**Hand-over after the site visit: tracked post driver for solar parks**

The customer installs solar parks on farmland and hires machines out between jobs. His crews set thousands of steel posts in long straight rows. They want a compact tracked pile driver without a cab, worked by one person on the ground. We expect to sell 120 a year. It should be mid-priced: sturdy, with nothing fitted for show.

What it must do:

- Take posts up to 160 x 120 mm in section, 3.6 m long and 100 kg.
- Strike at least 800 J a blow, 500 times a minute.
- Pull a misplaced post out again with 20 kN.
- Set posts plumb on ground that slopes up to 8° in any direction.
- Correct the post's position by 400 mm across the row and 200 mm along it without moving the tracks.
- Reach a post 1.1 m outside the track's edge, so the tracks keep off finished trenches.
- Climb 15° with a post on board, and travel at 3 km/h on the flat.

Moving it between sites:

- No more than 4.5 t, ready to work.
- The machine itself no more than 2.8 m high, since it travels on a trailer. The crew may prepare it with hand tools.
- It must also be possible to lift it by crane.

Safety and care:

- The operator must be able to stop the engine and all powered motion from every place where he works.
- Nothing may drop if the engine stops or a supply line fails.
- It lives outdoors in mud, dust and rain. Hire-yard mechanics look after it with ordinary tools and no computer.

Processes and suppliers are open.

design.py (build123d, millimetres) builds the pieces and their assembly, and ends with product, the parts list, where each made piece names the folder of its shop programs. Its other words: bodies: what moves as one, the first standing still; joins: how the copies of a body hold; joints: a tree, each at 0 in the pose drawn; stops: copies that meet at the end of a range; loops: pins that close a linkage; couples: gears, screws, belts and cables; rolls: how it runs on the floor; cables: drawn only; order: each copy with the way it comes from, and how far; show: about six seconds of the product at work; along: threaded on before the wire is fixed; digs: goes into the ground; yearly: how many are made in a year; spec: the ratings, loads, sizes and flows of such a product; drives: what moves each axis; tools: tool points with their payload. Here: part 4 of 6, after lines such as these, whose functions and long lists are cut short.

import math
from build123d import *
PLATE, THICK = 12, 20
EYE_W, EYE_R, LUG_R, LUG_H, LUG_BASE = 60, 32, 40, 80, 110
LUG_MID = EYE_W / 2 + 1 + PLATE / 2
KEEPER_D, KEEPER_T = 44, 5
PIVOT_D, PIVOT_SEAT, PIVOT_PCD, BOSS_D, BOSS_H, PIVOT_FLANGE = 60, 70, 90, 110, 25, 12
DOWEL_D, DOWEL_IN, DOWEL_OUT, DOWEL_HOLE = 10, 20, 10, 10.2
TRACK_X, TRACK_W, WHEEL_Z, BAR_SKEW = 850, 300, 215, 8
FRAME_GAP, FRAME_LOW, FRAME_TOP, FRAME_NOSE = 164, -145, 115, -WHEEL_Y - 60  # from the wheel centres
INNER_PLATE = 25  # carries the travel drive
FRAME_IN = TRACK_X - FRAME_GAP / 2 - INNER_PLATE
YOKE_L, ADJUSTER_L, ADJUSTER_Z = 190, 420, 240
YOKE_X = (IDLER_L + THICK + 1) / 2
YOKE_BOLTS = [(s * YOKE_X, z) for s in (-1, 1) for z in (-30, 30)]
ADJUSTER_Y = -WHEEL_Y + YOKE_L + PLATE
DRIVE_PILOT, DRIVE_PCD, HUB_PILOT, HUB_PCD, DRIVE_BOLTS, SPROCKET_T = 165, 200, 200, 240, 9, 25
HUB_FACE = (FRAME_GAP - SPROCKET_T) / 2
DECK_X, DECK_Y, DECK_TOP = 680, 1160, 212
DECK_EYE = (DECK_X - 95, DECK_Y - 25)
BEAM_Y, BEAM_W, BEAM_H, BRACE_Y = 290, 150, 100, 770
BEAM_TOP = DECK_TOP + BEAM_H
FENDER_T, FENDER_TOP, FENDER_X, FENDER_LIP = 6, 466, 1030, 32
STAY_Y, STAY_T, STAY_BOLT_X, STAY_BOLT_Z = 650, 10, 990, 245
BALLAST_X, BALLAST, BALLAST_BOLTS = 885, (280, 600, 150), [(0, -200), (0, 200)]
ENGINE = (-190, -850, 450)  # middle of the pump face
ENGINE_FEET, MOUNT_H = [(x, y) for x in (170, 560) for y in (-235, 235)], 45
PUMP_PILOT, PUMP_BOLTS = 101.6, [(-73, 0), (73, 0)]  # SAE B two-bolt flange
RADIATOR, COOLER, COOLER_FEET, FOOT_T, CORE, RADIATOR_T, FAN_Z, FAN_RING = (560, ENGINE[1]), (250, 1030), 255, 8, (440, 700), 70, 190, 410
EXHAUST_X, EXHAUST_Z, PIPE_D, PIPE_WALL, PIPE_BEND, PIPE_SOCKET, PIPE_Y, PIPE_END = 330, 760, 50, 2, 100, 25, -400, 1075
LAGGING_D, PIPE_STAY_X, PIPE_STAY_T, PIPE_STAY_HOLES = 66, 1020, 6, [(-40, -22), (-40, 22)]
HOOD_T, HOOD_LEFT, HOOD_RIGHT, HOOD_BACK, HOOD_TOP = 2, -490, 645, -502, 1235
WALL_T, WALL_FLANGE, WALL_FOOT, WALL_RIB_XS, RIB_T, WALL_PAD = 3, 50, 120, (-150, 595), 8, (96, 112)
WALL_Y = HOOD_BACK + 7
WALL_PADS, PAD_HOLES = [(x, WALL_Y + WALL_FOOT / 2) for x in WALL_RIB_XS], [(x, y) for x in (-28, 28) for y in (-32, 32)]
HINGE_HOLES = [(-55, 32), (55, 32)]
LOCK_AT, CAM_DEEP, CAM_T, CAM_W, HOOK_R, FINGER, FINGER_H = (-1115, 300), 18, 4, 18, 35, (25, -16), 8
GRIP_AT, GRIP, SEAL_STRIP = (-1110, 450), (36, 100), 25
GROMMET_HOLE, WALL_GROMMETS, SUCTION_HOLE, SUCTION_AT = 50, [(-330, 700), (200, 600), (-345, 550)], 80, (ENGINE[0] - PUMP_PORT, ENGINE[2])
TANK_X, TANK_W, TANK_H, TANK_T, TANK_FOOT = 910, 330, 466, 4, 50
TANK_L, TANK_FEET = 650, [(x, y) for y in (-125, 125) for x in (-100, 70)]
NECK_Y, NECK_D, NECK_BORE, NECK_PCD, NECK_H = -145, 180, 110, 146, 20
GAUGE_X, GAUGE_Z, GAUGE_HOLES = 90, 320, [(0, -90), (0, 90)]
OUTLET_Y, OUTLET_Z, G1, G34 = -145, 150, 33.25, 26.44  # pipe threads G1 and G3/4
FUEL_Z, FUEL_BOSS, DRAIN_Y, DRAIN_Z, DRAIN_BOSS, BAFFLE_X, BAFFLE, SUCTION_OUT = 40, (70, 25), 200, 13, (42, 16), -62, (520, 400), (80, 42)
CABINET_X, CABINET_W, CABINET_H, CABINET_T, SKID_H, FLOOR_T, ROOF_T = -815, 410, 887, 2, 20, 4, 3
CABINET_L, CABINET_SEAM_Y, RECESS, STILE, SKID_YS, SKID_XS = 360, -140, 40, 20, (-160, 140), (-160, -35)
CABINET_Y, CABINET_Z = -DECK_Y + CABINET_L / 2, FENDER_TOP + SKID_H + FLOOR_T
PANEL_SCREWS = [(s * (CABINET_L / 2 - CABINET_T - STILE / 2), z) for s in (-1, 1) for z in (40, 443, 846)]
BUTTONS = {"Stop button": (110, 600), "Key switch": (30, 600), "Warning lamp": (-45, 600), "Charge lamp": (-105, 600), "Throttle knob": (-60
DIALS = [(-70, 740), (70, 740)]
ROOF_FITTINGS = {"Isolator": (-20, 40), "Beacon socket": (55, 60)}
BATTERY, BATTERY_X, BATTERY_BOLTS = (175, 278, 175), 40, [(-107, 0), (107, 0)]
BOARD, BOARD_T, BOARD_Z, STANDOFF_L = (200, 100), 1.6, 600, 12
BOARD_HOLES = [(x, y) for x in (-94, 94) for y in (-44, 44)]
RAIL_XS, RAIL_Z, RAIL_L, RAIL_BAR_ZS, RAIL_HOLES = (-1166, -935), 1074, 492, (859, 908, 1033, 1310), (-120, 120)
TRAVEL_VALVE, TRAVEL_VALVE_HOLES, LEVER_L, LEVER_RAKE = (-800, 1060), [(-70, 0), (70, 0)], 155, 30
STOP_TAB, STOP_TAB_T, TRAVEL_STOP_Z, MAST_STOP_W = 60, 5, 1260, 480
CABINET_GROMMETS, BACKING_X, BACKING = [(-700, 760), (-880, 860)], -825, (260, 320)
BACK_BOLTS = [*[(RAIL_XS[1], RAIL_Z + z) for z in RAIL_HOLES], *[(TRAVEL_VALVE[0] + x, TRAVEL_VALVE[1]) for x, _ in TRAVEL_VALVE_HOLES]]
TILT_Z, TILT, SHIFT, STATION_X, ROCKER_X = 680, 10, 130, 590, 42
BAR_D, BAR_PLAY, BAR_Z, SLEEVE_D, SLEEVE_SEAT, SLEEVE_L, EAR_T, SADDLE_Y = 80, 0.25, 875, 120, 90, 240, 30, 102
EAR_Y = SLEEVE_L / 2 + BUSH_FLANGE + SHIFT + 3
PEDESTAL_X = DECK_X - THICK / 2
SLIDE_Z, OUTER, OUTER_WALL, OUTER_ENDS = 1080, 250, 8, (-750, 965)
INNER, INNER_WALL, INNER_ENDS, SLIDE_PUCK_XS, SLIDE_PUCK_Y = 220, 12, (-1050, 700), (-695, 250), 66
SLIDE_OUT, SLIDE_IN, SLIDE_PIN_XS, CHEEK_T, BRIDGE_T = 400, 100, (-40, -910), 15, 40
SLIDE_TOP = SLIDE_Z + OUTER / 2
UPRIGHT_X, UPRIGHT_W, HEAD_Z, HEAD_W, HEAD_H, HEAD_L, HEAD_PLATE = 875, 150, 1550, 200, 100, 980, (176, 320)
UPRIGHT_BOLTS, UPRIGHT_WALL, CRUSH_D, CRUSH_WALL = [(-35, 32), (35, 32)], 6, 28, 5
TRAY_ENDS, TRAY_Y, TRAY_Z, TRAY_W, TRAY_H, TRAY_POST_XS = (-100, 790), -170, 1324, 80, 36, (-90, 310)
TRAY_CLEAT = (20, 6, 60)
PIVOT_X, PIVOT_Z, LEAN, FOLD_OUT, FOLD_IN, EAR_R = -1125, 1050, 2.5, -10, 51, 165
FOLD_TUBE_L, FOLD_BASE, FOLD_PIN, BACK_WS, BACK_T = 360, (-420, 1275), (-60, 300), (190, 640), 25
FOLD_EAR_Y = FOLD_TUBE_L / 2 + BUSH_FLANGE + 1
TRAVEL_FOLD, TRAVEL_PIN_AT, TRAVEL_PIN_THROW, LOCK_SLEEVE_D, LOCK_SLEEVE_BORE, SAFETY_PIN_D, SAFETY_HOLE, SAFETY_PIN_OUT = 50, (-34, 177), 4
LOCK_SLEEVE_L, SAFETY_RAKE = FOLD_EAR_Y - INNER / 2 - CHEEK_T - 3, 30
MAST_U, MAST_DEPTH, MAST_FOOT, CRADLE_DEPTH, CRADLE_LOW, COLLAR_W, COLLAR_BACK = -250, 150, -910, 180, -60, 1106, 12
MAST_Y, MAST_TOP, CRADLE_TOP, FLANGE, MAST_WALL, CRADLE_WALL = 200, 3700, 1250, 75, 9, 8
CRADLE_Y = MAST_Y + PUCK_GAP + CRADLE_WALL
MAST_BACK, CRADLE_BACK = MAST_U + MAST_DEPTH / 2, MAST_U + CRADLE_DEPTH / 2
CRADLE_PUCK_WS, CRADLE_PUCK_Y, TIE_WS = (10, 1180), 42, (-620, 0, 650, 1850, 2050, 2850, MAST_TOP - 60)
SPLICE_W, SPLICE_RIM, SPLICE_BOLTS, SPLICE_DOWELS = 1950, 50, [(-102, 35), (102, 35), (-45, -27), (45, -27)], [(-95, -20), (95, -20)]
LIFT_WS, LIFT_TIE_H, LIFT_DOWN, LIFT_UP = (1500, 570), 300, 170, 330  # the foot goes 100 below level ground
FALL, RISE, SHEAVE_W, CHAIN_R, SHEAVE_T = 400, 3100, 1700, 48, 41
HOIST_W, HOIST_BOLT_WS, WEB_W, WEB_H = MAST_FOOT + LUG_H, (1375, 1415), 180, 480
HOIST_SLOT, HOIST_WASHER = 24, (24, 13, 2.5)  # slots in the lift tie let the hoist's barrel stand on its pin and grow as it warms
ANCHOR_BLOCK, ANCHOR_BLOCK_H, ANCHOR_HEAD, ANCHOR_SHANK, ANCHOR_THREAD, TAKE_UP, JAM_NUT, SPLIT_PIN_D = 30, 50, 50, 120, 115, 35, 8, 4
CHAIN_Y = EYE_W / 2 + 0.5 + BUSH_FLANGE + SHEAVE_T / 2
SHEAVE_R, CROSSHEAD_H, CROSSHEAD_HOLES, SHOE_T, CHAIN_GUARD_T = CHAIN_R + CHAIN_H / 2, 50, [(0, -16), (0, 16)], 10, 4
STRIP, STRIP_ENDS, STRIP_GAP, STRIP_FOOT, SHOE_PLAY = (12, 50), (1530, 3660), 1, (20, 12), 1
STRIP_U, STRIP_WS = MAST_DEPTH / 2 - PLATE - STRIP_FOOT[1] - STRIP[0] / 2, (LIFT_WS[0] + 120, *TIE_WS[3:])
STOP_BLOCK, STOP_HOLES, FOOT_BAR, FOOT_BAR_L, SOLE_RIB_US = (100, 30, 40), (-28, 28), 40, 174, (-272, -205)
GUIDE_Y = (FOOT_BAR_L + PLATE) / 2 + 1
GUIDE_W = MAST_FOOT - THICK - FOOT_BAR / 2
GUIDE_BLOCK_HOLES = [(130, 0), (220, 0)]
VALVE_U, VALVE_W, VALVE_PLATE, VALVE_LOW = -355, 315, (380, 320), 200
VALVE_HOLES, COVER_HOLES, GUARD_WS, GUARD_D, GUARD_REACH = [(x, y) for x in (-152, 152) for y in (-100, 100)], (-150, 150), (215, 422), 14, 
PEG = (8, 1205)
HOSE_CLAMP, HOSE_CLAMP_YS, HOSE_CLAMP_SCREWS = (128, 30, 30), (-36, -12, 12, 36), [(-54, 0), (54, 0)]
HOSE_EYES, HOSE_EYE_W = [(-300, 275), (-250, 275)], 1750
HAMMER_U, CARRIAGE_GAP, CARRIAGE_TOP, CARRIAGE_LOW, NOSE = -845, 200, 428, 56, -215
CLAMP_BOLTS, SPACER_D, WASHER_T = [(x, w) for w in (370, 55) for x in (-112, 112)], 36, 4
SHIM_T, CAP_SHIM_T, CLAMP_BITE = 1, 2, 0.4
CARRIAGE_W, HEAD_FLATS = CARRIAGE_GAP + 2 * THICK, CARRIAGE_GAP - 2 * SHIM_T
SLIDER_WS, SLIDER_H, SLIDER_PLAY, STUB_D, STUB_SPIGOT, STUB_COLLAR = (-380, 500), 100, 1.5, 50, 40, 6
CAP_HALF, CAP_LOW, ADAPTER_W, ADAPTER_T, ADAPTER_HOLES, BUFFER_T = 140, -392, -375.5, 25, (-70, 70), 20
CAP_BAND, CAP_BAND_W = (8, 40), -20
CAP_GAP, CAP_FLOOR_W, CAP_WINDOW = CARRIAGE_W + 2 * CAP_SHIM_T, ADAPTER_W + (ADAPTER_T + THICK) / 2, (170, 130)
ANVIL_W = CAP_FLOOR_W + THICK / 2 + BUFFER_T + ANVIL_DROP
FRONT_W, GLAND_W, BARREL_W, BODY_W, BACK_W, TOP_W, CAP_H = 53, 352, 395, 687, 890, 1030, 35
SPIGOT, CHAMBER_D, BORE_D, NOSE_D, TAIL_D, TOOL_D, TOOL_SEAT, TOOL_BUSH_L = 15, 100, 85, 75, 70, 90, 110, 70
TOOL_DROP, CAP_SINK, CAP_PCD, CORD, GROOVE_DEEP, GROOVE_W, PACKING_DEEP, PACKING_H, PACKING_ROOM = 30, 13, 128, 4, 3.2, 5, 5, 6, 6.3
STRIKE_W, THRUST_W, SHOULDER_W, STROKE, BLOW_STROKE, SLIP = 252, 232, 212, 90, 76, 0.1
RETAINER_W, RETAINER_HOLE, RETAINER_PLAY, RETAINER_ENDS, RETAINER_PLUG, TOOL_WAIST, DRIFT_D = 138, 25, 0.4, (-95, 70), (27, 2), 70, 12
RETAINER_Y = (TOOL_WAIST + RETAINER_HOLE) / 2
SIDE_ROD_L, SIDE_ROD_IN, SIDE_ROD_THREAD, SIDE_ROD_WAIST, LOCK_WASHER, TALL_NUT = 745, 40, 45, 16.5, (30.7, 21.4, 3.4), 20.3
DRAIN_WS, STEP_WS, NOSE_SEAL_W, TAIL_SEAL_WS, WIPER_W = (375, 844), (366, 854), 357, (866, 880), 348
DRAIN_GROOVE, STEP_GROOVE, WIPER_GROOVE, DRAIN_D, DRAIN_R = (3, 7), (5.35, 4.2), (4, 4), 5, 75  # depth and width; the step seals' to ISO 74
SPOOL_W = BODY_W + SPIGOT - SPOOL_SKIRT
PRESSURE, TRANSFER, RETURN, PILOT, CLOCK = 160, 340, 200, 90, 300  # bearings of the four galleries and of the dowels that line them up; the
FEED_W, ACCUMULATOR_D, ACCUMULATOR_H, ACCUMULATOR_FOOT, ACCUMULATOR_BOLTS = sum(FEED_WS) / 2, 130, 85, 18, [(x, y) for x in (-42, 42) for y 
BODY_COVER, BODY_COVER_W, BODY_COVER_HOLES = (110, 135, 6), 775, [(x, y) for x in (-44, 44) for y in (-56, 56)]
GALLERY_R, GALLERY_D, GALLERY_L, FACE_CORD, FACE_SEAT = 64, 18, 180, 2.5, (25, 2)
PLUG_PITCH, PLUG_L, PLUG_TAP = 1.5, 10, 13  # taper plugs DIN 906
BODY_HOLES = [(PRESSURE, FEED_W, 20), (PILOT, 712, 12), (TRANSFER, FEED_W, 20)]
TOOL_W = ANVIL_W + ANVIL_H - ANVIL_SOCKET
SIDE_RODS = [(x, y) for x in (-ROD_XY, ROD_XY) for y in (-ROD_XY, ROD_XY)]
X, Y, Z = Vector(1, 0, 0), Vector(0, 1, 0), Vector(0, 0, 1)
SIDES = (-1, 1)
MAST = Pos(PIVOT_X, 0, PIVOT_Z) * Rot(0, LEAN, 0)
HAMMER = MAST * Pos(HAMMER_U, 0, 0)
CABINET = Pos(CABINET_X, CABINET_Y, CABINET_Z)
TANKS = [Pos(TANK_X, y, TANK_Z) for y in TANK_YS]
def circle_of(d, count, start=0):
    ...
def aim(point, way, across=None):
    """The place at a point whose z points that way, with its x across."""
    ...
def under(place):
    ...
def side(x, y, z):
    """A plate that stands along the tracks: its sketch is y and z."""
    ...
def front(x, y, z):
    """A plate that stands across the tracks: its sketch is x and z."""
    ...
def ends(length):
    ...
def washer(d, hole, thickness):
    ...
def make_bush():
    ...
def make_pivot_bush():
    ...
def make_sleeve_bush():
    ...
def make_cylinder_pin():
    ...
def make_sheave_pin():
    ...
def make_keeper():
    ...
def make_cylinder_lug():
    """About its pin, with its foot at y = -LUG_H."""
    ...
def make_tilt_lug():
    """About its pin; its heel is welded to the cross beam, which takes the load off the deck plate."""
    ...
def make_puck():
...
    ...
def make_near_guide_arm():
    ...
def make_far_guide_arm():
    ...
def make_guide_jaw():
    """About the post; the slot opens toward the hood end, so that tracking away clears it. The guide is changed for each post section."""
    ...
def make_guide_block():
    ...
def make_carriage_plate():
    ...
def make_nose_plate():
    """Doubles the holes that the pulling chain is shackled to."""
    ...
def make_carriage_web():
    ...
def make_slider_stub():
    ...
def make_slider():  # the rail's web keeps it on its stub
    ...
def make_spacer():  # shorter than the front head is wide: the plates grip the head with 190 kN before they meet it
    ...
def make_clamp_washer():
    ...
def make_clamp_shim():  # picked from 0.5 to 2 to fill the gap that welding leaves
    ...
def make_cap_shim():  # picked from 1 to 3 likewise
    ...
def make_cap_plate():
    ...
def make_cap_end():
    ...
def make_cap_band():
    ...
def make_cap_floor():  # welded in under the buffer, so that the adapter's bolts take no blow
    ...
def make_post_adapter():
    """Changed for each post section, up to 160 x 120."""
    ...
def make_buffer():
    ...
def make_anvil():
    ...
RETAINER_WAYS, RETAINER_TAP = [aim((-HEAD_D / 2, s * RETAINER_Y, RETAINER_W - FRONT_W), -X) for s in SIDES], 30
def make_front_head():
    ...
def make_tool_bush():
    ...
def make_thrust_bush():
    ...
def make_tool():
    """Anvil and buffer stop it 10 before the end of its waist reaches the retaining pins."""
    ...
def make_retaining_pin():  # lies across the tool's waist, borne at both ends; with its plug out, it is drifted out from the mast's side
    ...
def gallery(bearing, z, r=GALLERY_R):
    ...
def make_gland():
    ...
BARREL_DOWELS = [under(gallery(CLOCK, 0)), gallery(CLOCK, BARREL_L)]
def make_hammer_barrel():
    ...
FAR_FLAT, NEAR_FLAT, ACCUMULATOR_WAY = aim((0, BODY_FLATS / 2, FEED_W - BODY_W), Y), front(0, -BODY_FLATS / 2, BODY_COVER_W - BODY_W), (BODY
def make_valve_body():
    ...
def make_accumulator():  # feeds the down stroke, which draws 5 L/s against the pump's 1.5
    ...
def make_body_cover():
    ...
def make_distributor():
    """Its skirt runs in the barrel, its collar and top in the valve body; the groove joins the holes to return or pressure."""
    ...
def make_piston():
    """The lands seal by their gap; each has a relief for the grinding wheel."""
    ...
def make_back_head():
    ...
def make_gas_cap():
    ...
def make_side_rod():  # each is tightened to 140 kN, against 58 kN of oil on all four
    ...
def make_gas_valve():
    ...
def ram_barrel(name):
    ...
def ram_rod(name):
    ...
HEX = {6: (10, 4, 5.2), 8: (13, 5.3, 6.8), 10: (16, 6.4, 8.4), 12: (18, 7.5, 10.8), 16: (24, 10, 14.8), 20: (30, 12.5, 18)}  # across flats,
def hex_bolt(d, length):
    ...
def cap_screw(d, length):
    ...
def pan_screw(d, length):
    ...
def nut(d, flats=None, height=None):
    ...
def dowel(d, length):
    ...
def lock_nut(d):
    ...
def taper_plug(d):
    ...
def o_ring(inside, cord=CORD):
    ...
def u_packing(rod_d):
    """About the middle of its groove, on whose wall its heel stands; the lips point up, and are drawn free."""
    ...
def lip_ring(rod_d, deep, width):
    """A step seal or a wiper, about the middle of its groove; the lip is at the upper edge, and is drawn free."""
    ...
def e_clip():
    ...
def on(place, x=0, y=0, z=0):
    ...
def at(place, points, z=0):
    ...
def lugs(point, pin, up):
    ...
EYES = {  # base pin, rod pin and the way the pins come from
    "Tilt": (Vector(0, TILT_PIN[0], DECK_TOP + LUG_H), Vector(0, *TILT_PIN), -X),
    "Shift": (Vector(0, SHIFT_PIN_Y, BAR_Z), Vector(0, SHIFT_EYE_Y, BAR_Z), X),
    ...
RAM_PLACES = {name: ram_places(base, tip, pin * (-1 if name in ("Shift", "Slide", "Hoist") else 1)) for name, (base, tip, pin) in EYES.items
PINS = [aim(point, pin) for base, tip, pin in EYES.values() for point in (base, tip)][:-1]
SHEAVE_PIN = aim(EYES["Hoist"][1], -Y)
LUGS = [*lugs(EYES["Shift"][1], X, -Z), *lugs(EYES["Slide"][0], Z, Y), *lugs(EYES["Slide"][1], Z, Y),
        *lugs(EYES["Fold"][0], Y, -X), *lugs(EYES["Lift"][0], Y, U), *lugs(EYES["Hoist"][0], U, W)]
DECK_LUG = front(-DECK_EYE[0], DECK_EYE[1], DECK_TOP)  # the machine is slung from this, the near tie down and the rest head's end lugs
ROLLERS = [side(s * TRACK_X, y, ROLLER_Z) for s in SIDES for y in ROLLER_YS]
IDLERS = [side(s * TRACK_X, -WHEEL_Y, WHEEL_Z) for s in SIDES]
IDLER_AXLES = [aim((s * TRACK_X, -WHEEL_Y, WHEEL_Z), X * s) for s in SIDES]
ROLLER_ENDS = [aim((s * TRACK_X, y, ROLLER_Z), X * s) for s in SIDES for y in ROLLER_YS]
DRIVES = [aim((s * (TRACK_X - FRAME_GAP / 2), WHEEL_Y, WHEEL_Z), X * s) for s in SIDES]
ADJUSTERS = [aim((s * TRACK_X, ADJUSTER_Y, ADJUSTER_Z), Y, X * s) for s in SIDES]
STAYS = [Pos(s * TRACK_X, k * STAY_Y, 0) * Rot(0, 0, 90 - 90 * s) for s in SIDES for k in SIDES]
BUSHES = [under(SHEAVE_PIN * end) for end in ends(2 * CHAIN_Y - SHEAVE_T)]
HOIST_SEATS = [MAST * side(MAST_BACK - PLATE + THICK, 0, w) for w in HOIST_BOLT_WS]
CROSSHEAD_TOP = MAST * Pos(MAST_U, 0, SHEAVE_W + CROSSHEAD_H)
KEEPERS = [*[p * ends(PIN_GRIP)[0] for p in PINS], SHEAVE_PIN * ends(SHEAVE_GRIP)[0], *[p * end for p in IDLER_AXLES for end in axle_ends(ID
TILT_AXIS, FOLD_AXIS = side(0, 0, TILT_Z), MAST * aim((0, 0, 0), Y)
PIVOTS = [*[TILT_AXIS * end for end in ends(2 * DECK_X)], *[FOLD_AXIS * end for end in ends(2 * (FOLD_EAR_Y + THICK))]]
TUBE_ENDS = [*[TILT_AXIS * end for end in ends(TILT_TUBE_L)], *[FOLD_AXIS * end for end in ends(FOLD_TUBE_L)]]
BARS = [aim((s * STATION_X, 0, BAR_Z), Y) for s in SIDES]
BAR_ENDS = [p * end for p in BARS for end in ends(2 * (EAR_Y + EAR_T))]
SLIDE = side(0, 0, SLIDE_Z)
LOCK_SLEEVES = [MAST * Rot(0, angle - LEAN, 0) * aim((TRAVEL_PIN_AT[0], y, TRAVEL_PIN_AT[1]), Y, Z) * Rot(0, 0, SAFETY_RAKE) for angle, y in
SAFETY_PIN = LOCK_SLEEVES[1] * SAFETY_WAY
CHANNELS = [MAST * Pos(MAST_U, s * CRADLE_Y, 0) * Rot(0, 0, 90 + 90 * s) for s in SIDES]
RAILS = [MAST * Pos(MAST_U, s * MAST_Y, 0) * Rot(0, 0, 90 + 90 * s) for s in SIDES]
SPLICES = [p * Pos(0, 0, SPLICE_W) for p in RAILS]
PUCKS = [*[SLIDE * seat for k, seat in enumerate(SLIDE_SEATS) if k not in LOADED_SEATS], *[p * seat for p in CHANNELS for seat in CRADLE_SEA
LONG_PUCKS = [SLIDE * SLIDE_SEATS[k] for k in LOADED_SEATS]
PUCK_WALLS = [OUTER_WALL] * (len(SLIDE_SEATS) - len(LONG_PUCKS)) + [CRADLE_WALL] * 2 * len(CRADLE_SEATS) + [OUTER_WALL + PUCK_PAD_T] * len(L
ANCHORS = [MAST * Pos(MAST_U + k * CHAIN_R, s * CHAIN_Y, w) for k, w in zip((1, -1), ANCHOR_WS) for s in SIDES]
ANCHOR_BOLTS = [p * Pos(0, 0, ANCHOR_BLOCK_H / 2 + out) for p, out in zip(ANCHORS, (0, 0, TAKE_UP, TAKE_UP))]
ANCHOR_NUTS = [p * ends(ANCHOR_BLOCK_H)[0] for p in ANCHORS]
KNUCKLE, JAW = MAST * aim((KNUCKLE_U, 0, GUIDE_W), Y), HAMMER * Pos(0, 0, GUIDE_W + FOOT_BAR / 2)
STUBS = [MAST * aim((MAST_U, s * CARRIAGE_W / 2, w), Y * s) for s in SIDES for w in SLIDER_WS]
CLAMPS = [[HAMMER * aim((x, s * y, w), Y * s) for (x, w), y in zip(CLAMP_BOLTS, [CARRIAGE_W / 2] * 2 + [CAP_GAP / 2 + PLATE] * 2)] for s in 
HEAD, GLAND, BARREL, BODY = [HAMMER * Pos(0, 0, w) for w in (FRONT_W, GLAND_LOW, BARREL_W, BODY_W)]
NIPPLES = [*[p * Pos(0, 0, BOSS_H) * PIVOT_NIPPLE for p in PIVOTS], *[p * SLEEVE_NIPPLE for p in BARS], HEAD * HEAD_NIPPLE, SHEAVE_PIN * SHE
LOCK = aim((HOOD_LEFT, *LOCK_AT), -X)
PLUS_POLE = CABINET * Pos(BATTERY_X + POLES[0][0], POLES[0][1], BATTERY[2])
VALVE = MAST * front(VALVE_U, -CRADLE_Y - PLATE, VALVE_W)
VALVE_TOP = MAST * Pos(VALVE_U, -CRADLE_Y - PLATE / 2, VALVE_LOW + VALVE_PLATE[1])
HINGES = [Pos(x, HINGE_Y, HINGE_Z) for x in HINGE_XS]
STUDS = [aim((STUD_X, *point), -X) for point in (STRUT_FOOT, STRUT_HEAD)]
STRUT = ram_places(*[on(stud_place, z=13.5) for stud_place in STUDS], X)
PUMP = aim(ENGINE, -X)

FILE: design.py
NECKS = [p * Pos(0, NECK_Y, TANK_H + TANK_T + NECK_H) for p in TANKS]
GAUGES = [p * front(GAUGE_X, -TANK_L / 2 - PLATE, GAUGE_Z) for p in TANKS]
OUTLETS = [p * aim((-TANK_W / 2 - h, OUTLET_Y, z), -X) for p, z, h in zip(TANKS, (OUTLET_Z, FUEL_Z), (NECK_H, FUEL_BOSS[1]))]
FLANGES = [*NECKS, OUTLETS[0] * Rot(0, 0, -30)]
DRAINS = [p * aim((TANK_W / 2, DRAIN_Y, DRAIN_Z), X) for p in TANKS]
TAIL_PIPE, PIPE_STAY = Pos(EXHAUST_X, PIPE_Y, EXHAUST_Z), Pos(PIPE_STAY_X, PIPE_Y, FENDER_TOP)
PANEL = CABINET * aim((RECESS - CABINET_W / 2 - CABINET_T, 0, 0), -X, -Y)
ROOF = CABINET * Pos(0, 0, CABINET_H + ROOF_T)
BOARD_PLACE = CABINET * aim((CABINET_W / 2 - STANDOFF_L, 0, BOARD_Z), -X, -Y)
CABINET_BACK = CABINET_Y + CABINET_L / 2
GROMMETS = [*[front(x, WALL_Y - WALL_T / 2, z) for x, z in WALL_GROMMETS], *[front(x, CABINET_BACK - CABINET_T / 2, z) for x, z in CABINET_GROMMETS]]
TRAVEL_VALVE_PLACE = aim((TRAVEL_VALVE[0], CABINET_BACK, TRAVEL_VALVE[1]), Y, -X)
ISOLATOR = ROOF * Pos(*ROOF_FITTINGS["Isolator"])
STOP_TABS = [MAST * aim((VALVE_U - VALVE_PLATE[0] / 2, STOP_TAB / 2 - CRADLE_Y, MAST_STOP_W), -X), aim((RAIL_XS[1], CABINET_BACK + PLATE + STOP_TAB / 2, TRAVEL_STOP_Z), -X)]
HOSE_CLAMP_PLACE = MAST * side(COLLAR_BACK, 0, COLLAR_W)


def copies(piece, places):
    return [place * piece for place in places]


if __name__ == "__main__":
    assembly = Compound(children=[
        Pos(0, 0, DECK_TOP - PLATE / 2) * make_deck(),  # Deck-1
        *copies(make_edge_bar(), [side(0, s * (DECK_Y - 25), DECK_TOP - PLATE - 15) for s in SIDES]),  # Edge bar
        *copies(make_cross_beam(), [side(0, s * BEAM_Y, DECK_TOP + BEAM_H / 2) for s in SIDES]),  # Cross beam
        make_left_fender(),  # Left fender-1
        make_right_fender(),  # Right fender-1
        *copies(make_pedestal(), [side(s * PEDESTAL_X, 0, TILT_Z) for s in SIDES]),  # Pedestal
        *copies(make_gusset(), [aim((s * x, k * y, z), Y * s, X * s * way) for x, y, z, way in ((DECK_X + FENDER_T, DECK_Y - PLATE / 2, FENDER_TOP - FENDER_T, 1), (DECK_X - THICK, BEAM_Y - 20, BEAM_TOP, -1)) for s in SIDES for k in SIDES]),  # Gusset
        *copies(make_frame_brace(), [aim((0, k * BRACE_Y, 0), Y * -s, X * s) for s in SIDES for k in SIDES]),  # Frame brace
        *copies(make_tie_down(), [front(s * DECK_EYE[0], s * DECK_EYE[1], DECK_TOP) for s in SIDES]),  # Tie down
        *copies(make_inner_frame_plate(), [side(s * (FRAME_IN + INNER_PLATE / 2), 0, WHEEL_Z) for s in SIDES]),  # Inner frame plate
        *copies(make_outer_frame_plate(), [side(s * (TRACK_X + (FRAME_GAP + PLATE) / 2), 0, WHEEL_Z) for s in SIDES]),  # Outer frame plate
        *copies(make_frame_top(), [Pos(s * TRACK_X, 0, WHEEL_Z + FRAME_TOP + PLATE / 2) for s in SIDES]),  # Frame top
        *copies(make_bulkhead(), [front(s * TRACK_X, ADJUSTER_Y + ADJUSTER_L + PLATE / 2, ADJUSTER_Z + 20) for s in SIDES]),  # Bulkhead
        *copies(make_cylinder_lug(), LUGS),  # Cylinder lug
        *copies(make_tilt_lug(), lugs(EYES["Tilt"][0], X, Z)),  # Tilt lug
        *copies(make_pivot_boss(), PIVOTS),  # Pivot boss
        *copies(make_pivot_pin(), [p * Pos(0, 0, BOSS_H) for p in PIVOTS]),  # Pivot pin
        *copies(hex_bolt(10, 30), [q for p in PIVOTS for q in at(p, circle_of(PIVOT_PCD, 3, 90), BOSS_H + PIVOT_FLANGE)]),  # Pivot bolt
        *copies(make_tube_plug(), TUBE_ENDS),  # Tube plug
        *copies(make_pivot_bush(), TUBE_ENDS),  # Pivot bush
        *copies(make_bush(), BUSHES),  # Bush
        *copies(make_puck(), PUCKS),  # Puck
        *copies(make_long_puck(), LONG_PUCKS),  # Long puck
        *copies(make_puck_nut(), [under(p * Pos(0, 0, -wall)) for p, wall in zip(PUCKS + LONG_PUCKS, PUCK_WALLS)]),  # Puck nut
        *copies(make_grease_nipple(), NIPPLES),  # Grease nipple
        *copies(make_cylinder_pin(), PINS),  # Cylinder pin
        *copies(make_keeper(), KEEPERS),  # Keeper
        *copies(hex_bolt(12, 25), [p * Pos(0, 0, KEEPER_T) for p in KEEPERS]),  # Keeper bolt
        *copies(make_roller(), ROLLERS),  # Roller
        *copies(make_roller_axle(), ROLLERS),  # Roller axle
        *copies(hex_bolt(16, 40), [p * Pos(0, 0, FRAME_GAP / 2 + PLATE) for p in ROLLER_ENDS]),  # Roller bolt
        *copies(hex_bolt(16, 50), [under(p * Pos(0, 0, -FRAME_GAP / 2 - INNER_PLATE)) for p in ROLLER_ENDS]),  # Inner roller bolt
        *copies(make_idler(), IDLERS),  # Idler
        *copies(make_idler_axle(), IDLER_AXLES),  # Idler axle

        *copies(make_yoke_cheek(), [p * Pos(0, 0, s * YOKE_X) for p in IDLERS for s in SIDES]),  # Yoke cheek
        *copies(make_yoke_plate(), [p * Pos(0, 0, -PLATE / 2) for p in ADJUSTERS]),  # Yoke plate
        *copies(hex_bolt(10, 30), [q for p in ADJUSTERS for q in at(p, YOKE_BOLTS)]),  # Yoke bolt
        *copies(make_track_adjuster(), ADJUSTERS),  # Track adjuster
        *copies(hex_bolt(16, 40), [p * Pos(0, 0, ADJUSTER_L / 2) * end for p in ADJUSTERS for end in ends(ADJUSTER_L + 2 * PLATE)]),  # Adjuster bolt
        *copies(make_travel_motor(), DRIVES),  # Travel motor
        *copies(make_travel_hub(), DRIVES),  # Travel hub
        *copies(hex_bolt(12, 45), [under(q) for p in DRIVES for q in at(p, circle_of(DRIVE_PCD, DRIVE_BOLTS), -INNER_PLATE)]),  # Drive bolt
        *copies(make_sprocket(), [p * Pos(0, 0, FRAME_GAP / 2) for p in DRIVES]),  # Sprocket
        *copies(hex_bolt(12, 45), [q for p in DRIVES for q in at(p, circle_of(HUB_PCD, DRIVE_BOLTS), HUB_FACE + SPROCKET_T)]),  # Sprocket bolt
        *copies(make_track(), [side(s * TRACK_X, 0, WHEEL_Z) for s in SIDES]),  # Track
        *copies(make_fender_stay(), STAYS),  # Fender stay
        *copies(hex_bolt(10, 20), [p * aim((FRAME_GAP / 2 + PLATE + STAY_T, 0, STAY_BOLT_Z), X) for p in STAYS]),  # Stay bolt
        *copies(hex_bolt(10, 16), [p * Pos(STAY_BOLT_X - TRACK_X, 0, FENDER_TOP) for p in STAYS]),  # Upper stay bolt
        Pos(BALLAST_X, 0, FENDER_TOP + BALLAST[2] / 2) * make_ballast(),  # Ballast-1
        *copies(hex_bolt(16, 35), [aim((BALLAST_X + x, y, FENDER_TOP - FENDER_T), -Z) for x, y in BALLAST_BOLTS]),  # Ballast bolt
        *copies(hex_bolt(10, 25), [aim((x, y, FENDER_TOP - FENDER_T), -Z) for x, y in SKID_BOLTS + TANK_BOLTS]),  # Fender bolt
        *copies(make_engine_mount(), at(Pos(*ENGINE[:2]), ENGINE_FEET, DECK_TOP)),  # Engine mount
        Pos(ENGINE) * make_engine(),  # Engine-1
        *copies(hex_bolt(12, 30), at(Pos(*ENGINE[:2]), ENGINE_FEET, DECK_TOP + MOUNT_H + PLATE)),  # Engine bolt
        TAIL_PIPE * make_tail_pipe(),  # Tail pipe-1
        TAIL_PIPE * aim((PIPE_BEND, 0, 0), X) * make_lagging(),  # Lagging-1
        PIPE_STAY * make_pipe_stay(),  # Pipe stay-1
        *copies(hex_bolt(8, 25), at(PIPE_STAY, PIPE_STAY_HOLES, PIPE_STAY_T)),  # Pipe stay bolt
        *copies(lock_nut(8), [under(p) for p in at(PIPE_STAY, PIPE_STAY_HOLES, -FENDER_T)]),  # Pipe stay nut
        PUMP * make_pump(),  # Pump-1
        *copies(cap_screw(12, 35), at(PUMP, PUMP_BOLTS, 14)),  # Pump screw
        Pos(*RADIATOR, DECK_TOP) * make_radiator(),  # Radiator-1
        Pos(*COOLER, DECK_TOP) * Rot(0, 0, -90) * make_oil_cooler(),  # Oil cooler-1
        *copies(hex_bolt(10, 20), [p * Pos(0, s * COOLER_FEET, DECK_TOP + FOOT_T) for p in (Pos(*RADIATOR), Pos(*COOLER) * Rot(0, 0, -90)) for s in SIDES]),  # Cooler bolt
        make_hood_skin(),  # Hood skin-1
        make_hood_shoulder(),  # Hood shoulder-1
        side(HOOD_RIGHT - HOOD_T / 2, 0, 0) * make_hood_side(),  # Hood side-1
        side(RADIATOR[0] + RADIATOR_T / 2, RADIATOR[1], DECK_TOP + (CORE[1] + FOOT_T) / 2) * make_radiator_seal(),  # Radiator seal-1
        aim((HOOD_LEFT, *GRIP_AT), -X) * make_hood_grip(),  # Hood grip-1
        make_firewall(),  # Firewall-1
        *copies(make_firewall_pad(), at(Pos(), WALL_PADS, DECK_TOP + WALL_T + PLATE / 2)),  # Firewall pad
        *copies(make_firewall_rib(), [side(x, WALL_Y, 0) for x in WALL_RIB_XS]),  # Firewall rib
        *copies(hex_bolt(10, 25), [q for pad in WALL_PADS for q in at(Pos(*pad), PAD_HOLES, DECK_TOP + WALL_T + PLATE)]),  # Firewall bolt
        *copies(make_hinge_base(), HINGES),  # Hinge base
        *copies(make_hinge_leaf(), HINGES),  # Hinge leaf
        *copies(hex_bolt(6, 10), [under(p * Pos(x, s * y, -10 - t)) for s, t in ((-1, HOOD_T), (1, WALL_T)) for p in HINGES for x, y in HINGE_HOLES]),  # Hinge bolt
        STUDS[0] * Pos(0, 0, -3) * make_strut_bracket(),  # Strut bracket-1
        STUDS[1] * Pos(0, 0, -4) * make_strut_pad(),  # Strut pad-1
        *copies(make_strut_stud(), STUDS),  # Strut stud
        *copies(e_clip(), [p * Pos(0, 0, 19.05) for p in STUDS]),  # Strut clip
        STRUT[0] * make_strut_tube(),  # Strut tube-1
        STRUT[1] * make_strut_rod(),  # Strut rod-1
        LOCK * make_lock_body(),  # Lock body-1
        LOCK * make_lock_cam(),  # Lock cam-1
        LOCK * make_panel_nut(),  # Lock nut-1
        front(HOOD_LEFT + CAM_DEEP + CAM_T / 2, LOCK_AT[0] + FINGER[0], LOCK_AT[1] + FINGER[1]) * make_lock_catch(),  # Lock catch-1
        *copies(grommet(GROMMET_HOLE), GROMMETS),  # Grommet
        front(SUCTION_AT[0], WALL_Y - WALL_T / 2, SUCTION_AT[1]) * grommet(SUCTION_HOLE),  # Suction grommet-1
        *copies(make_tank_floor(), [p * Pos(0, 0, -TANK_T / 2) for p in TANKS]),  # Tank floor
        TANKS[0] * make_tank_front(),  # Tank front-1
        TANKS[1] * make_fuel_tank_front(),  # Fuel tank front-1
        TANKS[0] * side(BAFFLE_X, TANK_T + (BAFFLE[0] - TANK_L) / 2, BAFFLE[1] / 2) * make_tank_baffle(),  # Tank baffle-1
        *copies(make_tank_back(), TANKS),  # Tank back
        *copies(make_tank_lid(), [p * Pos(0, 0, TANK_H + TANK_T / 2) for p in TANKS]),  # Tank lid
        *copies(make_tank_foot(), [p * side(0, y, -TANK_T - TANK_FOOT / 2) for p in TANKS for _, y in TANK_FEET[::2]]),  # Tank foot
        *copies(make_tank_neck(), [p * Pos(0, 0, -NECK_H / 2) for p in FLANGES]),  # Tank neck
        OUTLETS[0] * make_suction_valve(),  # Suction valve-1
        OUTLETS[1] * Pos(0, 0, -FUEL_BOSS[1]) * make_tank_boss(),  # Tank boss-1
        OUTLETS[1] * make_tank_valve(),  # Tank valve-1
        *copies(make_drain_boss(), DRAINS),  # Drain boss
        *copies(make_drain_plug(), [p * Pos(0, 0, DRAIN_BOSS[1]) for p in DRAINS]),  # Drain plug
        *copies(make_gauge_pad(), [p * Pos(0, 0, -PLATE / 2) for p in GAUGES]),  # Gauge pad
        *copies(make_sight_gauge(), GAUGES),  # Sight gauge
        *copies(make_gauge_bolt(), [q for p in GAUGES for q in at(p, GAUGE_HOLES, 18)]),  # Gauge bolt
        TANKS[0] * aim((0, -TANK_L / 2 - 2.5, 158), X, Z) * make_rub_strip(),  # Rub strip-1
        NECKS[0] * make_return_filter(),  # Return filter-1
        NECKS[1] * make_fuel_filler(),  # Fuel filler-1
        *copies(hex_bolt(8, 25), [q for p in FLANGES for q in at(p, circle_of(NECK_PCD, 3, 90), 10)]),  # Neck bolt
        CABINET * Pos(0, 0, -FLOOR_T / 2) * make_cabinet_floor(),  # Cabinet floor-1
        CABINET * make_cabinet_shell(),  # Cabinet shell-1
        CABINET * make_cabinet_side(),  # Cabinet side-1
        front(BACKING_X, CABINET_BACK - CABINET_T - PLATE / 2, RAIL_Z) * make_backing_plate(),  # Backing plate-1
        ROOF * Pos(0, 0, -ROOF_T / 2) * make_cabinet_roof(),  # Cabinet roof-1
        *copies(make_skid(), [CABINET * side(0, y, -FLOOR_T - SKID_H / 2) for y in SKID_YS]),  # Skid
        *copies(make_stile(), [CABINET * Pos(RECESS + (STILE - CABINET_W) / 2, y, 0) for y, _ in PANEL_SCREWS[::3]]),  # Stile
        CABINET * Pos(CABINET_W / 2 + 50, 160, 125) * make_hose_bracket(),  # Hose bracket-1
        PANEL * Pos(0, 0, -CABINET_T / 2) * make_panel(),  # Panel-1
        *copies(cap_screw(6, 16), at(PANEL, PANEL_SCREWS)),  # Panel screw
        *copies(make_stop_button(), [PANEL * Pos(*BUTTONS["Stop button"]), *STOP_TABS]),  # Stop button
        *copies(make_stop_tab(), [p * Pos(0, 0, -STOP_TAB_T / 2) for p in STOP_TABS]),  # Stop tab
        PANEL * Pos(*BUTTONS["Reset button"]) * make_reset_button(),  # Reset button-1
        PANEL * Pos(*BUTTONS["Key switch"]) * make_key_switch(),  # Key switch-1
        PANEL * Pos(*BUTTONS["Warning lamp"]) * make_warning_lamp(),  # Warning lamp-1
        PANEL * Pos(*BUTTONS["Charge lamp"]) * make_warning_lamp(),  # Charge lamp-1
        PANEL * Pos(*BUTTONS["Throttle knob"]) * make_throttle_knob(),  # Throttle knob-1
        PANEL * Pos(*DIALS[0]) * make_dial(),  # Hour meter-1
        PANEL * Pos(*DIALS[1]) * make_dial(),  # Temperature gauge-1
        ISOLATOR * make_isolator(),  # Isolator-1
        ISOLATOR * make_supply_fuse(),  # Supply fuse-1
        ROOF * Pos(*ROOF_FITTINGS["Beacon socket"]) * make_beacon_socket(),  # Beacon socket-1
        *copies(make_panel_nut(), [under(p) for p in at(PANEL, BUTTONS.values(), -CABINET_T) + at(ROOF, ROOF_FITTINGS.values(), -ROOF_T) + [tab * Pos(0, 0, -STOP_TAB_T) for tab in STOP_TABS]]),  # Panel nut
        *copies(make_dial_nut(), [under(p) for p in at(PANEL, DIALS, -CABINET_T)]),  # Dial nut
        CABINET * Pos(BATTERY_X, 0, 3) * make_battery_frame(),  # Battery frame-1
        CABINET * Pos(BATTERY_X, 0, 0) * make_battery(),  # Battery-1
        PLUS_POLE * make_battery_fuse(),  # Battery fuse-1
        CABINET * Pos(BATTERY_X, 0, BATTERY[2] + 3) * make_battery_clamp(),  # Battery clamp-1
        *copies(hex_bolt(8, 200), at(CABINET * Pos(BATTERY_X, 0), BATTERY_BOLTS, BATTERY[2] + 6)),  # Battery bolt
        *copies(lock_nut(8), [under(p) for p in at(CABINET * Pos(BATTERY_X, 0), BATTERY_BOLTS, -FLOOR_T)]),  # Cabinet nut
        *copies(washer(7.1, 4, STANDOFF_L), at(BOARD_PLACE, BOARD_HOLES, -STANDOFF_L)),  # Standoff
        BOARD_PLACE * make_relay_board(),  # Relay board-1
        *copies(pan_screw(4, 8), at(BOARD_PLACE, BOARD_HOLES, BOARD_T)),  # Board screw
        *copies(make_rail_upright(), [Pos(x, CABINET_BACK + PLATE / 2, RAIL_Z) for x in RAIL_XS]),  # Rail upright
        *copies(make_rail_bar(), [side(sum(RAIL_XS) / 2, CABINET_BACK + PLATE / 2, z) for z in RAIL_BAR_ZS]),  # Rail bar
        TRAVEL_VALVE_PLACE * make_travel_valve(),  # Travel valve-1
        *copies(hex_bolt(8, 25), [aim((x, CABINET_BACK + PLATE, z), Y) for x, z in BACK_BOLTS]),  # Cabinet bolt
        TILT_AXIS * make_tilt_tube(),  # Tilt tube-1
        *copies(make_tilt_arm(), [side(s * LUG_MID, 0, TILT_Z) for s in SIDES]),  # Tilt arm
        *copies(make_rocker(), [side(s * STATION_X + k * ROCKER_X, 0, TILT_Z) for s in SIDES for k in SIDES]),  # Rocker
        *copies(make_bar_ear(), [front(s * STATION_X, k * (EAR_Y + EAR_T / 2), BAR_Z) for s in SIDES for k in SIDES]),  # Bar ear
        *copies(make_guide_bar(), BARS),  # Guide bar
        *copies(make_bar_washer(), BAR_ENDS),  # Bar washer
        *copies(hex_bolt(16, 35), [p * Pos(0, 0, 8) for p in BAR_ENDS]),  # Bar bolt
        RAM_PLACES["Tilt"][0] * ram_barrel("Tilt"),  # Tilt barrel-1
        RAM_PLACES["Tilt"][1] * ram_rod("Tilt"),  # Tilt rod-1
        RAM_PLACES["Shift"][0] * ram_barrel("Shift"),  # Shift barrel-1
        RAM_PLACES["Shift"][1] * ram_rod("Shift"),  # Shift rod-1
        SLIDE * make_outer_slide(),  # Outer slide-1
        *copies(make_sleeve(), BARS),  # Sleeve
        *copies(make_sleeve_bush(), [p * end for p in BARS for end in ends(SLEEVE_L)]),  # Sleeve bush
        *copies(make_puck_pad(), [SLIDE * p for p in PUCK_PADS]),  # Puck pad
        *copies(make_saddle(), [aim((s * STATION_X, k * SADDLE_Y, BAR_Z), Y * s, X * -s) for s in SIDES for k in SIDES]),  # Saddle
        *copies(make_socket_cheek(), [front(UPRIGHT_X, s * (OUTER + PLATE) / 2, SLIDE_TOP) for s in SIDES]),  # Socket cheek
        *copies(make_tray_post(), [side(x, TRAY_Y, TRAY_Z) for x in TRAY_POST_XS]),  # Tray post
        Pos(TRAY_ENDS[0], TRAY_Y, TRAY_Z) * make_hose_tray(),  # Hose tray-1
        Pos(TRAY_ENDS[0] + TRAY_CLEAT[0] / 2, TRAY_Y - (TRAY_W + TRAY_CLEAT[1]) / 2, TRAY_Z + TRAY_CLEAT[2] / 2) * make_tray_cleat(),  # Tray cleat-1
        Pos(UPRIGHT_X, 0, SLIDE_TOP) * make_upright(),  # Upright-1
        *copies(make_crush_tube(), at(front(UPRIGHT_X, 0, SLIDE_TOP), UPRIGHT_BOLTS)),  # Crush tube
        Pos(UPRIGHT_X, 0, HEAD_Z - (HEAD_H + PLATE) / 2) * make_head_plate(),  # Head plate-1
        front(UPRIGHT_X, 0, HEAD_Z) * make_rest_head(),  # Rest head-1
        *copies(make_head_cap(), [front(UPRIGHT_X, s * (HEAD_L + PLATE) / 2, HEAD_Z) for s in SIDES]),  # Head cap
        *copies(make_lifting_lug(), [*[front(UPRIGHT_X + 15, s * (HEAD_L / 2 - 30), HEAD_Z + HEAD_H / 2) for s in SIDES], side(UPRIGHT_X, 0, HEAD_Z + HEAD_H / 2), MAST * side(MAST_BACK - PLATE / 2, 0, MAST_TOP), DECK_LUG]),  # Lifting lug
        *copies(hex_bolt(16, 300), at(front(UPRIGHT_X, -OUTER / 2 - PLATE, SLIDE_TOP), UPRIGHT_BOLTS)),  # Upright bolt
        *copies(lock_nut(16), [under(p) for p in at(front(UPRIGHT_X, OUTER / 2 + PLATE, SLIDE_TOP), UPRIGHT_BOLTS)]),  # Upright nut
        RAM_PLACES["Slide"][0] * ram_barrel("Slide"),  # Slide barrel-1
        RAM_PLACES["Slide"][1] * ram_rod("Slide"),  # Slide rod-1
        SLIDE * make_inner_slide(),  # Inner slide-1
        *copies(make_slide_cheek(), [front(PIVOT_X, s * (INNER + CHEEK_T) / 2, PIVOT_Z) for s in SIDES]),  # Slide cheek
        FOLD_AXIS * make_fold_tube(),  # Fold tube-1
        front(FOLD_BASE[0] + LUG_H + BRIDGE_T / 2, 0, FOLD_BASE[1]) * make_arm_bridge(),  # Arm bridge-1
        RAM_PLACES["Fold"][0] * ram_barrel("Fold"),  # Fold barrel-1
        RAM_PLACES["Fold"][1] * ram_rod("Fold"),  # Fold rod-1
        *copies(make_cradle_channel(), CHANNELS),  # Cradle channel
        MAST * side(CRADLE_BACK + BACK_T / 2, 0, sum(BACK_WS) / 2) * make_cradle_back(),  # Cradle back-1
        *copies(make_cradle_ear(), [MAST * front(0, s * (FOLD_EAR_Y + THICK / 2), 0) for s in SIDES]),  # Cradle ear
        *copies(make_lock_sleeve(), LOCK_SLEEVES),  # Lock sleeve
        LOCK_SLEEVES[1] * Pos(0, 0, LOCK_SLEEVE_L + TRAVEL_PIN_THROW) * make_travel_pin(),  # Travel pin-1
        SAFETY_PIN * make_safety_pin(),  # Safety pin-1
        *copies(make_fold_lug(), [MAST * front(0, s * LUG_MID, 0) for s in SIDES]),  # Fold lug
        MAST * Pos(0, 0, COLLAR_W) * make_collar(),  # Collar-1
        HOSE_CLAMP_PLACE * make_hose_clamp(),  # Hose clamp-1
        *copies(cap_screw(6, 40), at(HOSE_CLAMP_PLACE, HOSE_CLAMP_SCREWS, HOSE_CLAMP[2])),  # Hose clamp screw
        MAST * front(PEG[0], -CRADLE_Y - 30 - PLATE / 2, PEG[1]) * make_chain_hanger(),  # Chain hanger-1
        MAST * front(PEG[0], -CRADLE_Y - 30, PEG[1]) * make_chain_peg(),  # Chain peg-1
        front(*on(MAST, PEG[0], -CRADLE_Y - 61, PEG[1])) * make_pulling_chain(),  # Pulling chain-1
        VALVE * Pos(0, 0, -PLATE / 2) * make_valve_plate(),  # Valve plate-1
        *copies(make_guard_hoop(), [MAST * Pos(VALVE_U, -CRADLE_Y - PLATE, w) for w in GUARD_WS]),  # Guard hoop
        MAST * Pos(VALVE_U - GUARD_X + GUARD_R, -CRADLE_Y - PLATE - GUARD_REACH, sum(GUARD_WS) / 2) * make_guard_bar(),  # Guard bar-1
        VALVE * make_valve_bank(),  # Valve bank-1
        *copies(hex_bolt(10, 25), at(VALVE, VALVE_HOLES, 14)),  # Valve bolt
        VALVE_TOP * make_valve_cover(),  # Valve cover-1
        *copies(cap_screw(6, 16), [VALVE_TOP * Pos(x, 0, 3) for x in COVER_HOLES]),  # Cover screw
        RAM_PLACES["Lift"][0] * ram_barrel("Lift"),  # Lift barrel-1
        RAM_PLACES["Lift"][1] * ram_rod("Lift"),  # Lift rod-1
        *copies(make_mast_rail(), RAILS),  # Mast rail
        *copies(make_top_rail(), RAILS),  # Top rail
        *copies(make_splice_flange(), [p * Pos(0, 0, s * THICK / 2) for s in SIDES for p in SPLICES]),  # Splice flange
        *copies(dowel(DOWEL_D, DOWEL_IN + DOWEL_OUT), [q for p in SPLICES for q in at(p, SPLICE_DOWELS, -DOWEL_IN)]),  # Splice dowel
        *copies(hex_bolt(16, 65), [q for p in SPLICES for q in at(p, SPLICE_BOLTS, THICK)]),  # Splice bolt
        *copies(lock_nut(16), [under(q) for p in SPLICES for q in at(p, SPLICE_BOLTS, -THICK)]),  # Splice nut
        *copies(make_mast_tie(), [MAST * side(MAST_BACK - PLATE / 2, 0, w) for w in TIE_WS]),  # Mast tie
        MAST * side(MAST_BACK - PLATE + THICK / 2, 0, LIFT_WS[0]) * make_lift_tie(),  # Lift tie-1
        MAST * Pos(MAST_U + STRIP_U, 0, 0) * make_guide_strip(),  # Guide strip-1
        MAST * Pos(MAST_U + STRIP_U, 0, 0) * make_top_strip(),  # Top strip-1
        *copies(make_strip_foot(), [MAST * side(MAST_BACK - PLATE - STRIP_FOOT[1] / 2, 0, w) for w in STRIP_WS]),  # Strip foot
        *copies(hex_bolt(10, 35), [MAST * side(MAST_BACK, 0, w) for w in STRIP_WS[1:]]),  # Strip bolt
        MAST * side(MAST_BACK - PLATE + THICK, 0, STRIP_WS[0]) * hex_bolt(10, 40),  # Lower strip bolt-1
        MAST * Pos(0, 0, HOSE_EYE_W) * make_hose_guide(),  # Hose guide-1
        MAST * Pos(MAST_U, 0, MAST_FOOT - THICK / 2) * make_mast_foot(),  # Mast foot-1
        KNUCKLE * make_foot_bar(),  # Foot bar-1
        *copies(make_sole_rib(), [MAST * front(u, 0, GUIDE_W) for u in SOLE_RIB_US]),  # Sole rib
        MAST * Pos(MAST_U, 0, GUIDE_W - (FOOT_BAR + PLATE) / 2) * make_mast_sole(),  # Mast sole-1
        *copies(make_bottom_stop(), [p * Pos(0, MAST_WALL + STOP_BLOCK[1] / 2, STOP_WS[0]) for p in RAILS]),  # Bottom stop
        *copies(make_top_stop(), [p * Pos(0, MAST_WALL + STOP_BLOCK[1] / 2, STOP_WS[1]) for p in RAILS]),  # Top stop
        *copies(hex_bolt(12, 35), [p * front(u, 0, STOP_WS[1]) for p in RAILS for u in STOP_HOLES]),  # Stop bolt
        *copies(make_anchor_block(), ANCHORS),  # Anchor block
        *copies(make_chain_anchor(), ANCHOR_BOLTS),  # Chain anchor
        *copies(nut(16), ANCHOR_NUTS),  # Anchor nut
        *copies(nut(16, height=JAM_NUT), [*[p * Pos(0, 0, HEX[16][2]) for p in ANCHOR_NUTS], *[p * ends(ANCHOR_BLOCK_H)[1] for p in ANCHORS[2:]]]),  # Jam nut
        *copies(make_split_pin(), [p * SPLIT_PIN_WAY for p in ANCHOR_BOLTS]),  # Split pin
        RAM_PLACES["Hoist"][0] * ram_barrel("Hoist"),  # Hoist barrel-1
        RAM_PLACES["Hoist"][1] * Rot(0, 0, 90) * ram_rod("Hoist"),  # Hoist rod-1
        *copies(washer(*HOIST_WASHER), HOIST_SEATS),  # Hoist washer
        *copies(hex_bolt(12, 40), [p * Pos(0, 0, HOIST_WASHER[2]) for p in HOIST_SEATS]),  # Hoist bolt
        SHEAVE_PIN * make_sheave_pin(),  # Sheave pin-1
        *copies(make_sheave(), [SHEAVE_PIN * Pos(0, 0, s * CHAIN_Y) for s in SIDES]),  # Sheave
        CROSSHEAD_TOP * Pos(0, 0, SHOE_T / 2) * make_guide_shoe(),  # Guide shoe-1
        CROSSHEAD_TOP * Pos(0, 0, SHOE_T) * make_chain_guard(),  # Chain guard-1

        *copies(hex_bolt(10, 30), at(CROSSHEAD_TOP, CROSSHEAD_HOLES, SHOE_T + CHAIN_GUARD_T)),  # Crosshead bolt
        MAST * front(0, -GUIDE_Y, GUIDE_W) * make_near_guide_arm(),  # Near guide arm-1
        MAST * front(0, GUIDE_Y, GUIDE_W) * make_far_guide_arm(),  # Far guide arm-1
        JAW * Pos(0, 0, PLATE / 2) * make_guide_jaw(),  # Guide jaw-1
        JAW * Pos(0, 0, 1.5 * PLATE) * make_guide_block(),  # Guide block-1
        *copies(hex_bolt(12, 25), at(JAW, GUIDE_BLOCK_HOLES, 2 * PLATE)),  # Block bolt
        *copies(make_guide_bolt(), [KNUCKLE * end for end in ends(FOOT_BAR_L)]),  # Guide bolt
        *copies(make_carriage_plate(), [HAMMER * front(0, s * (CARRIAGE_GAP + THICK) / 2, 0) for s in SIDES]),  # Carriage plate
        *copies(make_nose_plate(), [HAMMER * front(0, s * (CARRIAGE_W + PLATE) / 2, 0) for s in SIDES]),  # Nose plate
        MAST * side(MAST_U - CHAIN_R - (ANCHOR_BLOCK + PLATE) / 2, 0, WEB_W) * make_carriage_web(),  # Carriage web-1
        *copies(make_slider_stub(), STUBS),  # Slider stub
        *copies(make_slider(), [p * Pos(0, 0, STUB_COLLAR) for p in STUBS]),  # Slider
        *copies(make_spacer(), at(HAMMER * front(0, 0, 0), CLAMP_BOLTS)),  # Spacer
        *copies(make_clamp_shim(), [HAMMER * front(0, s * (HEAD_FLATS + SHIM_T) / 2, 0) for s in SIDES]),  # Clamp shim
        *copies(make_cap_shim(), [under(p * Pos(0, 0, -PLATE)) for places in CLAMPS for p in places[2:]]),  # Cap shim
        *copies(make_clamp_washer(), CLAMPS[0] + CLAMPS[1]),  # Clamp washer
        *copies(hex_bolt(20, 280), [p * Pos(0, 0, WASHER_T) for p in CLAMPS[0][:2]]),  # Upper clamp bolt
        *copies(hex_bolt(20, 300), [p * Pos(0, 0, WASHER_T) for p in CLAMPS[0][2:]]),  # Lower clamp bolt
        *copies(lock_nut(20), [p * Pos(0, 0, WASHER_T) for p in CLAMPS[1]]),  # Clamp nut
        *copies(make_cap_plate(), [HAMMER * front(0, s * (CAP_GAP + PLATE) / 2, 0) for s in SIDES]),  # Cap plate
        *copies(make_cap_band(), [HAMMER * side(0, s * ((CAP_GAP + CAP_BAND[0]) / 2 + PLATE), CAP_BAND_W) for s in SIDES]),  # Cap band
        *copies(make_cap_end(), [HAMMER * side(s * (CAP_GAP + THICK) / 2, 0, CAP_LOW / 2 - 1) for s in SIDES]),  # Cap end
        HAMMER * Pos(0, 0, CAP_FLOOR_W) * make_cap_floor(),  # Cap floor-1
        HAMMER * Pos(0, 0, ADAPTER_W) * make_post_adapter(),  # Post adapter-1
        *copies(hex_bolt(12, 30), [HAMMER * aim((u, s * (CAP_GAP / 2 + PLATE), ADAPTER_W), Y * s) for s in SIDES for u in ADAPTER_HOLES]),  # Adapter bolt
        HAMMER * Pos(0, 0, CAP_FLOOR_W + (THICK + BUFFER_T) / 2) * make_buffer(),  # Buffer-1
        HAMMER * Pos(0, 0, ANVIL_W) * make_anvil(),  # Anvil-1
        HAMMER * Pos(0, 0, TOOL_W) * make_tool(),  # Tool-1
        HEAD * make_front_head(),  # Front head-1
        HEAD * make_tool_bush(),  # Tool bush-1
        HAMMER * Pos(0, 0, THRUST_W) * make_thrust_bush(),  # Thrust bush-1
        *copies(make_retaining_pin(), [HAMMER * side(0, s * RETAINER_Y, RETAINER_W) for s in SIDES]),  # Retaining pin
        *copies(taper_plug(RETAINER_PLUG[0]), [HEAD * way * Pos(0, 0, PLUG_L + 0.5 - RETAINER_TAP) for way in RETAINER_WAYS]),  # Retainer plug
        GLAND * make_gland(),  # Gland-1
        BARREL * make_hammer_barrel(),  # Hammer barrel-1
        *copies(dowel(DOWEL_D, DOWEL_IN + DOWEL_OUT), [BARREL * p * Pos(0, 0, -DOWEL_IN) for p in BARREL_DOWELS]),  # Barrel dowel
        HAMMER * Pos(0, 0, STRIKE_W) * make_piston(),  # Piston-1
        HAMMER * Pos(0, 0, SPOOL_W) * make_distributor(),  # Distributor-1
        BODY * make_valve_body(),  # Valve body-1
        BODY * FAR_FLAT * make_accumulator(),  # Accumulator-1
        *copies(cap_screw(12, 35), at(BODY * FAR_FLAT, ACCUMULATOR_BOLTS, ACCUMULATOR_FOOT)),  # Accumulator screw
        BODY * NEAR_FLAT * make_body_cover(),  # Body cover-1
        *copies(cap_screw(6, 16), at(BODY * NEAR_FLAT, BODY_COVER_HOLES, BODY_COVER[2])),  # Body cover screw
        HAMMER * Pos(0, 0, BACK_W) * make_back_head(),  # Back head-1
        HAMMER * Pos(0, 0, TOP_W - SPIGOT) * make_gas_cap(),  # Gas cap-1
        HAMMER * Pos(0, 0, TOP_W + CAP_H - 20) * make_gas_valve(),  # Gas valve-1
        *copies(cap_screw(12, 40), at(HAMMER, circle_of(CAP_PCD, 4), TOP_W + CAP_H - CAP_SINK)),  # Cap screw
        *copies(make_side_rod(), at(HAMMER, SIDE_RODS, GLAND_W - SIDE_ROD_IN)),  # Side rod
        *copies(washer(*LOCK_WASHER), at(HAMMER, SIDE_RODS, TOP_W)),  # Side rod washer
        *copies(nut(20, height=TALL_NUT), at(HAMMER, SIDE_RODS, TOP_W + LOCK_WASHER[2])),  # Side rod nut
        *copies(o_ring(93), [HAMMER * Pos(0, 0, w) for w in (BARREL_W + SPIGOT / 2, BACK_W + SPIGOT / 2, TOP_W - SPIGOT / 2)]),  # Spigot seal
        HAMMER * Pos(0, 0, BODY_W + SPIGOT / 2) * o_ring(150),  # Barrel seal-1
        *copies(o_ring(20, FACE_CORD), [*[BODY * gallery(bearing, SPIGOT + FACE_SEAT[1] / 2) for bearing, *_ in BODY_HOLES], BARREL * gallery(RETURN, -FACE_SEAT[1] / 2), BODY * FAR_FLAT * Pos(0, 0, FACE_SEAT[1] / 2)]),  # Gallery seal
        HAMMER * Pos(0, 0, NOSE_SEAL_W) * u_packing(NOSE_D),  # Nose seal-1
        *copies(u_packing(TAIL_D), [HAMMER * aim((0, 0, w), Z * s) for w, s in zip(TAIL_SEAL_WS, SIDES)]),  # Tail seal
        HAMMER * Pos(0, 0, STEP_WS[0]) * lip_ring(NOSE_D, *STEP_GROOVE),  # Nose step seal-1
        HAMMER * aim((0, 0, STEP_WS[1]), -Z) * lip_ring(TAIL_D, *STEP_GROOVE),  # Tail step seal-1
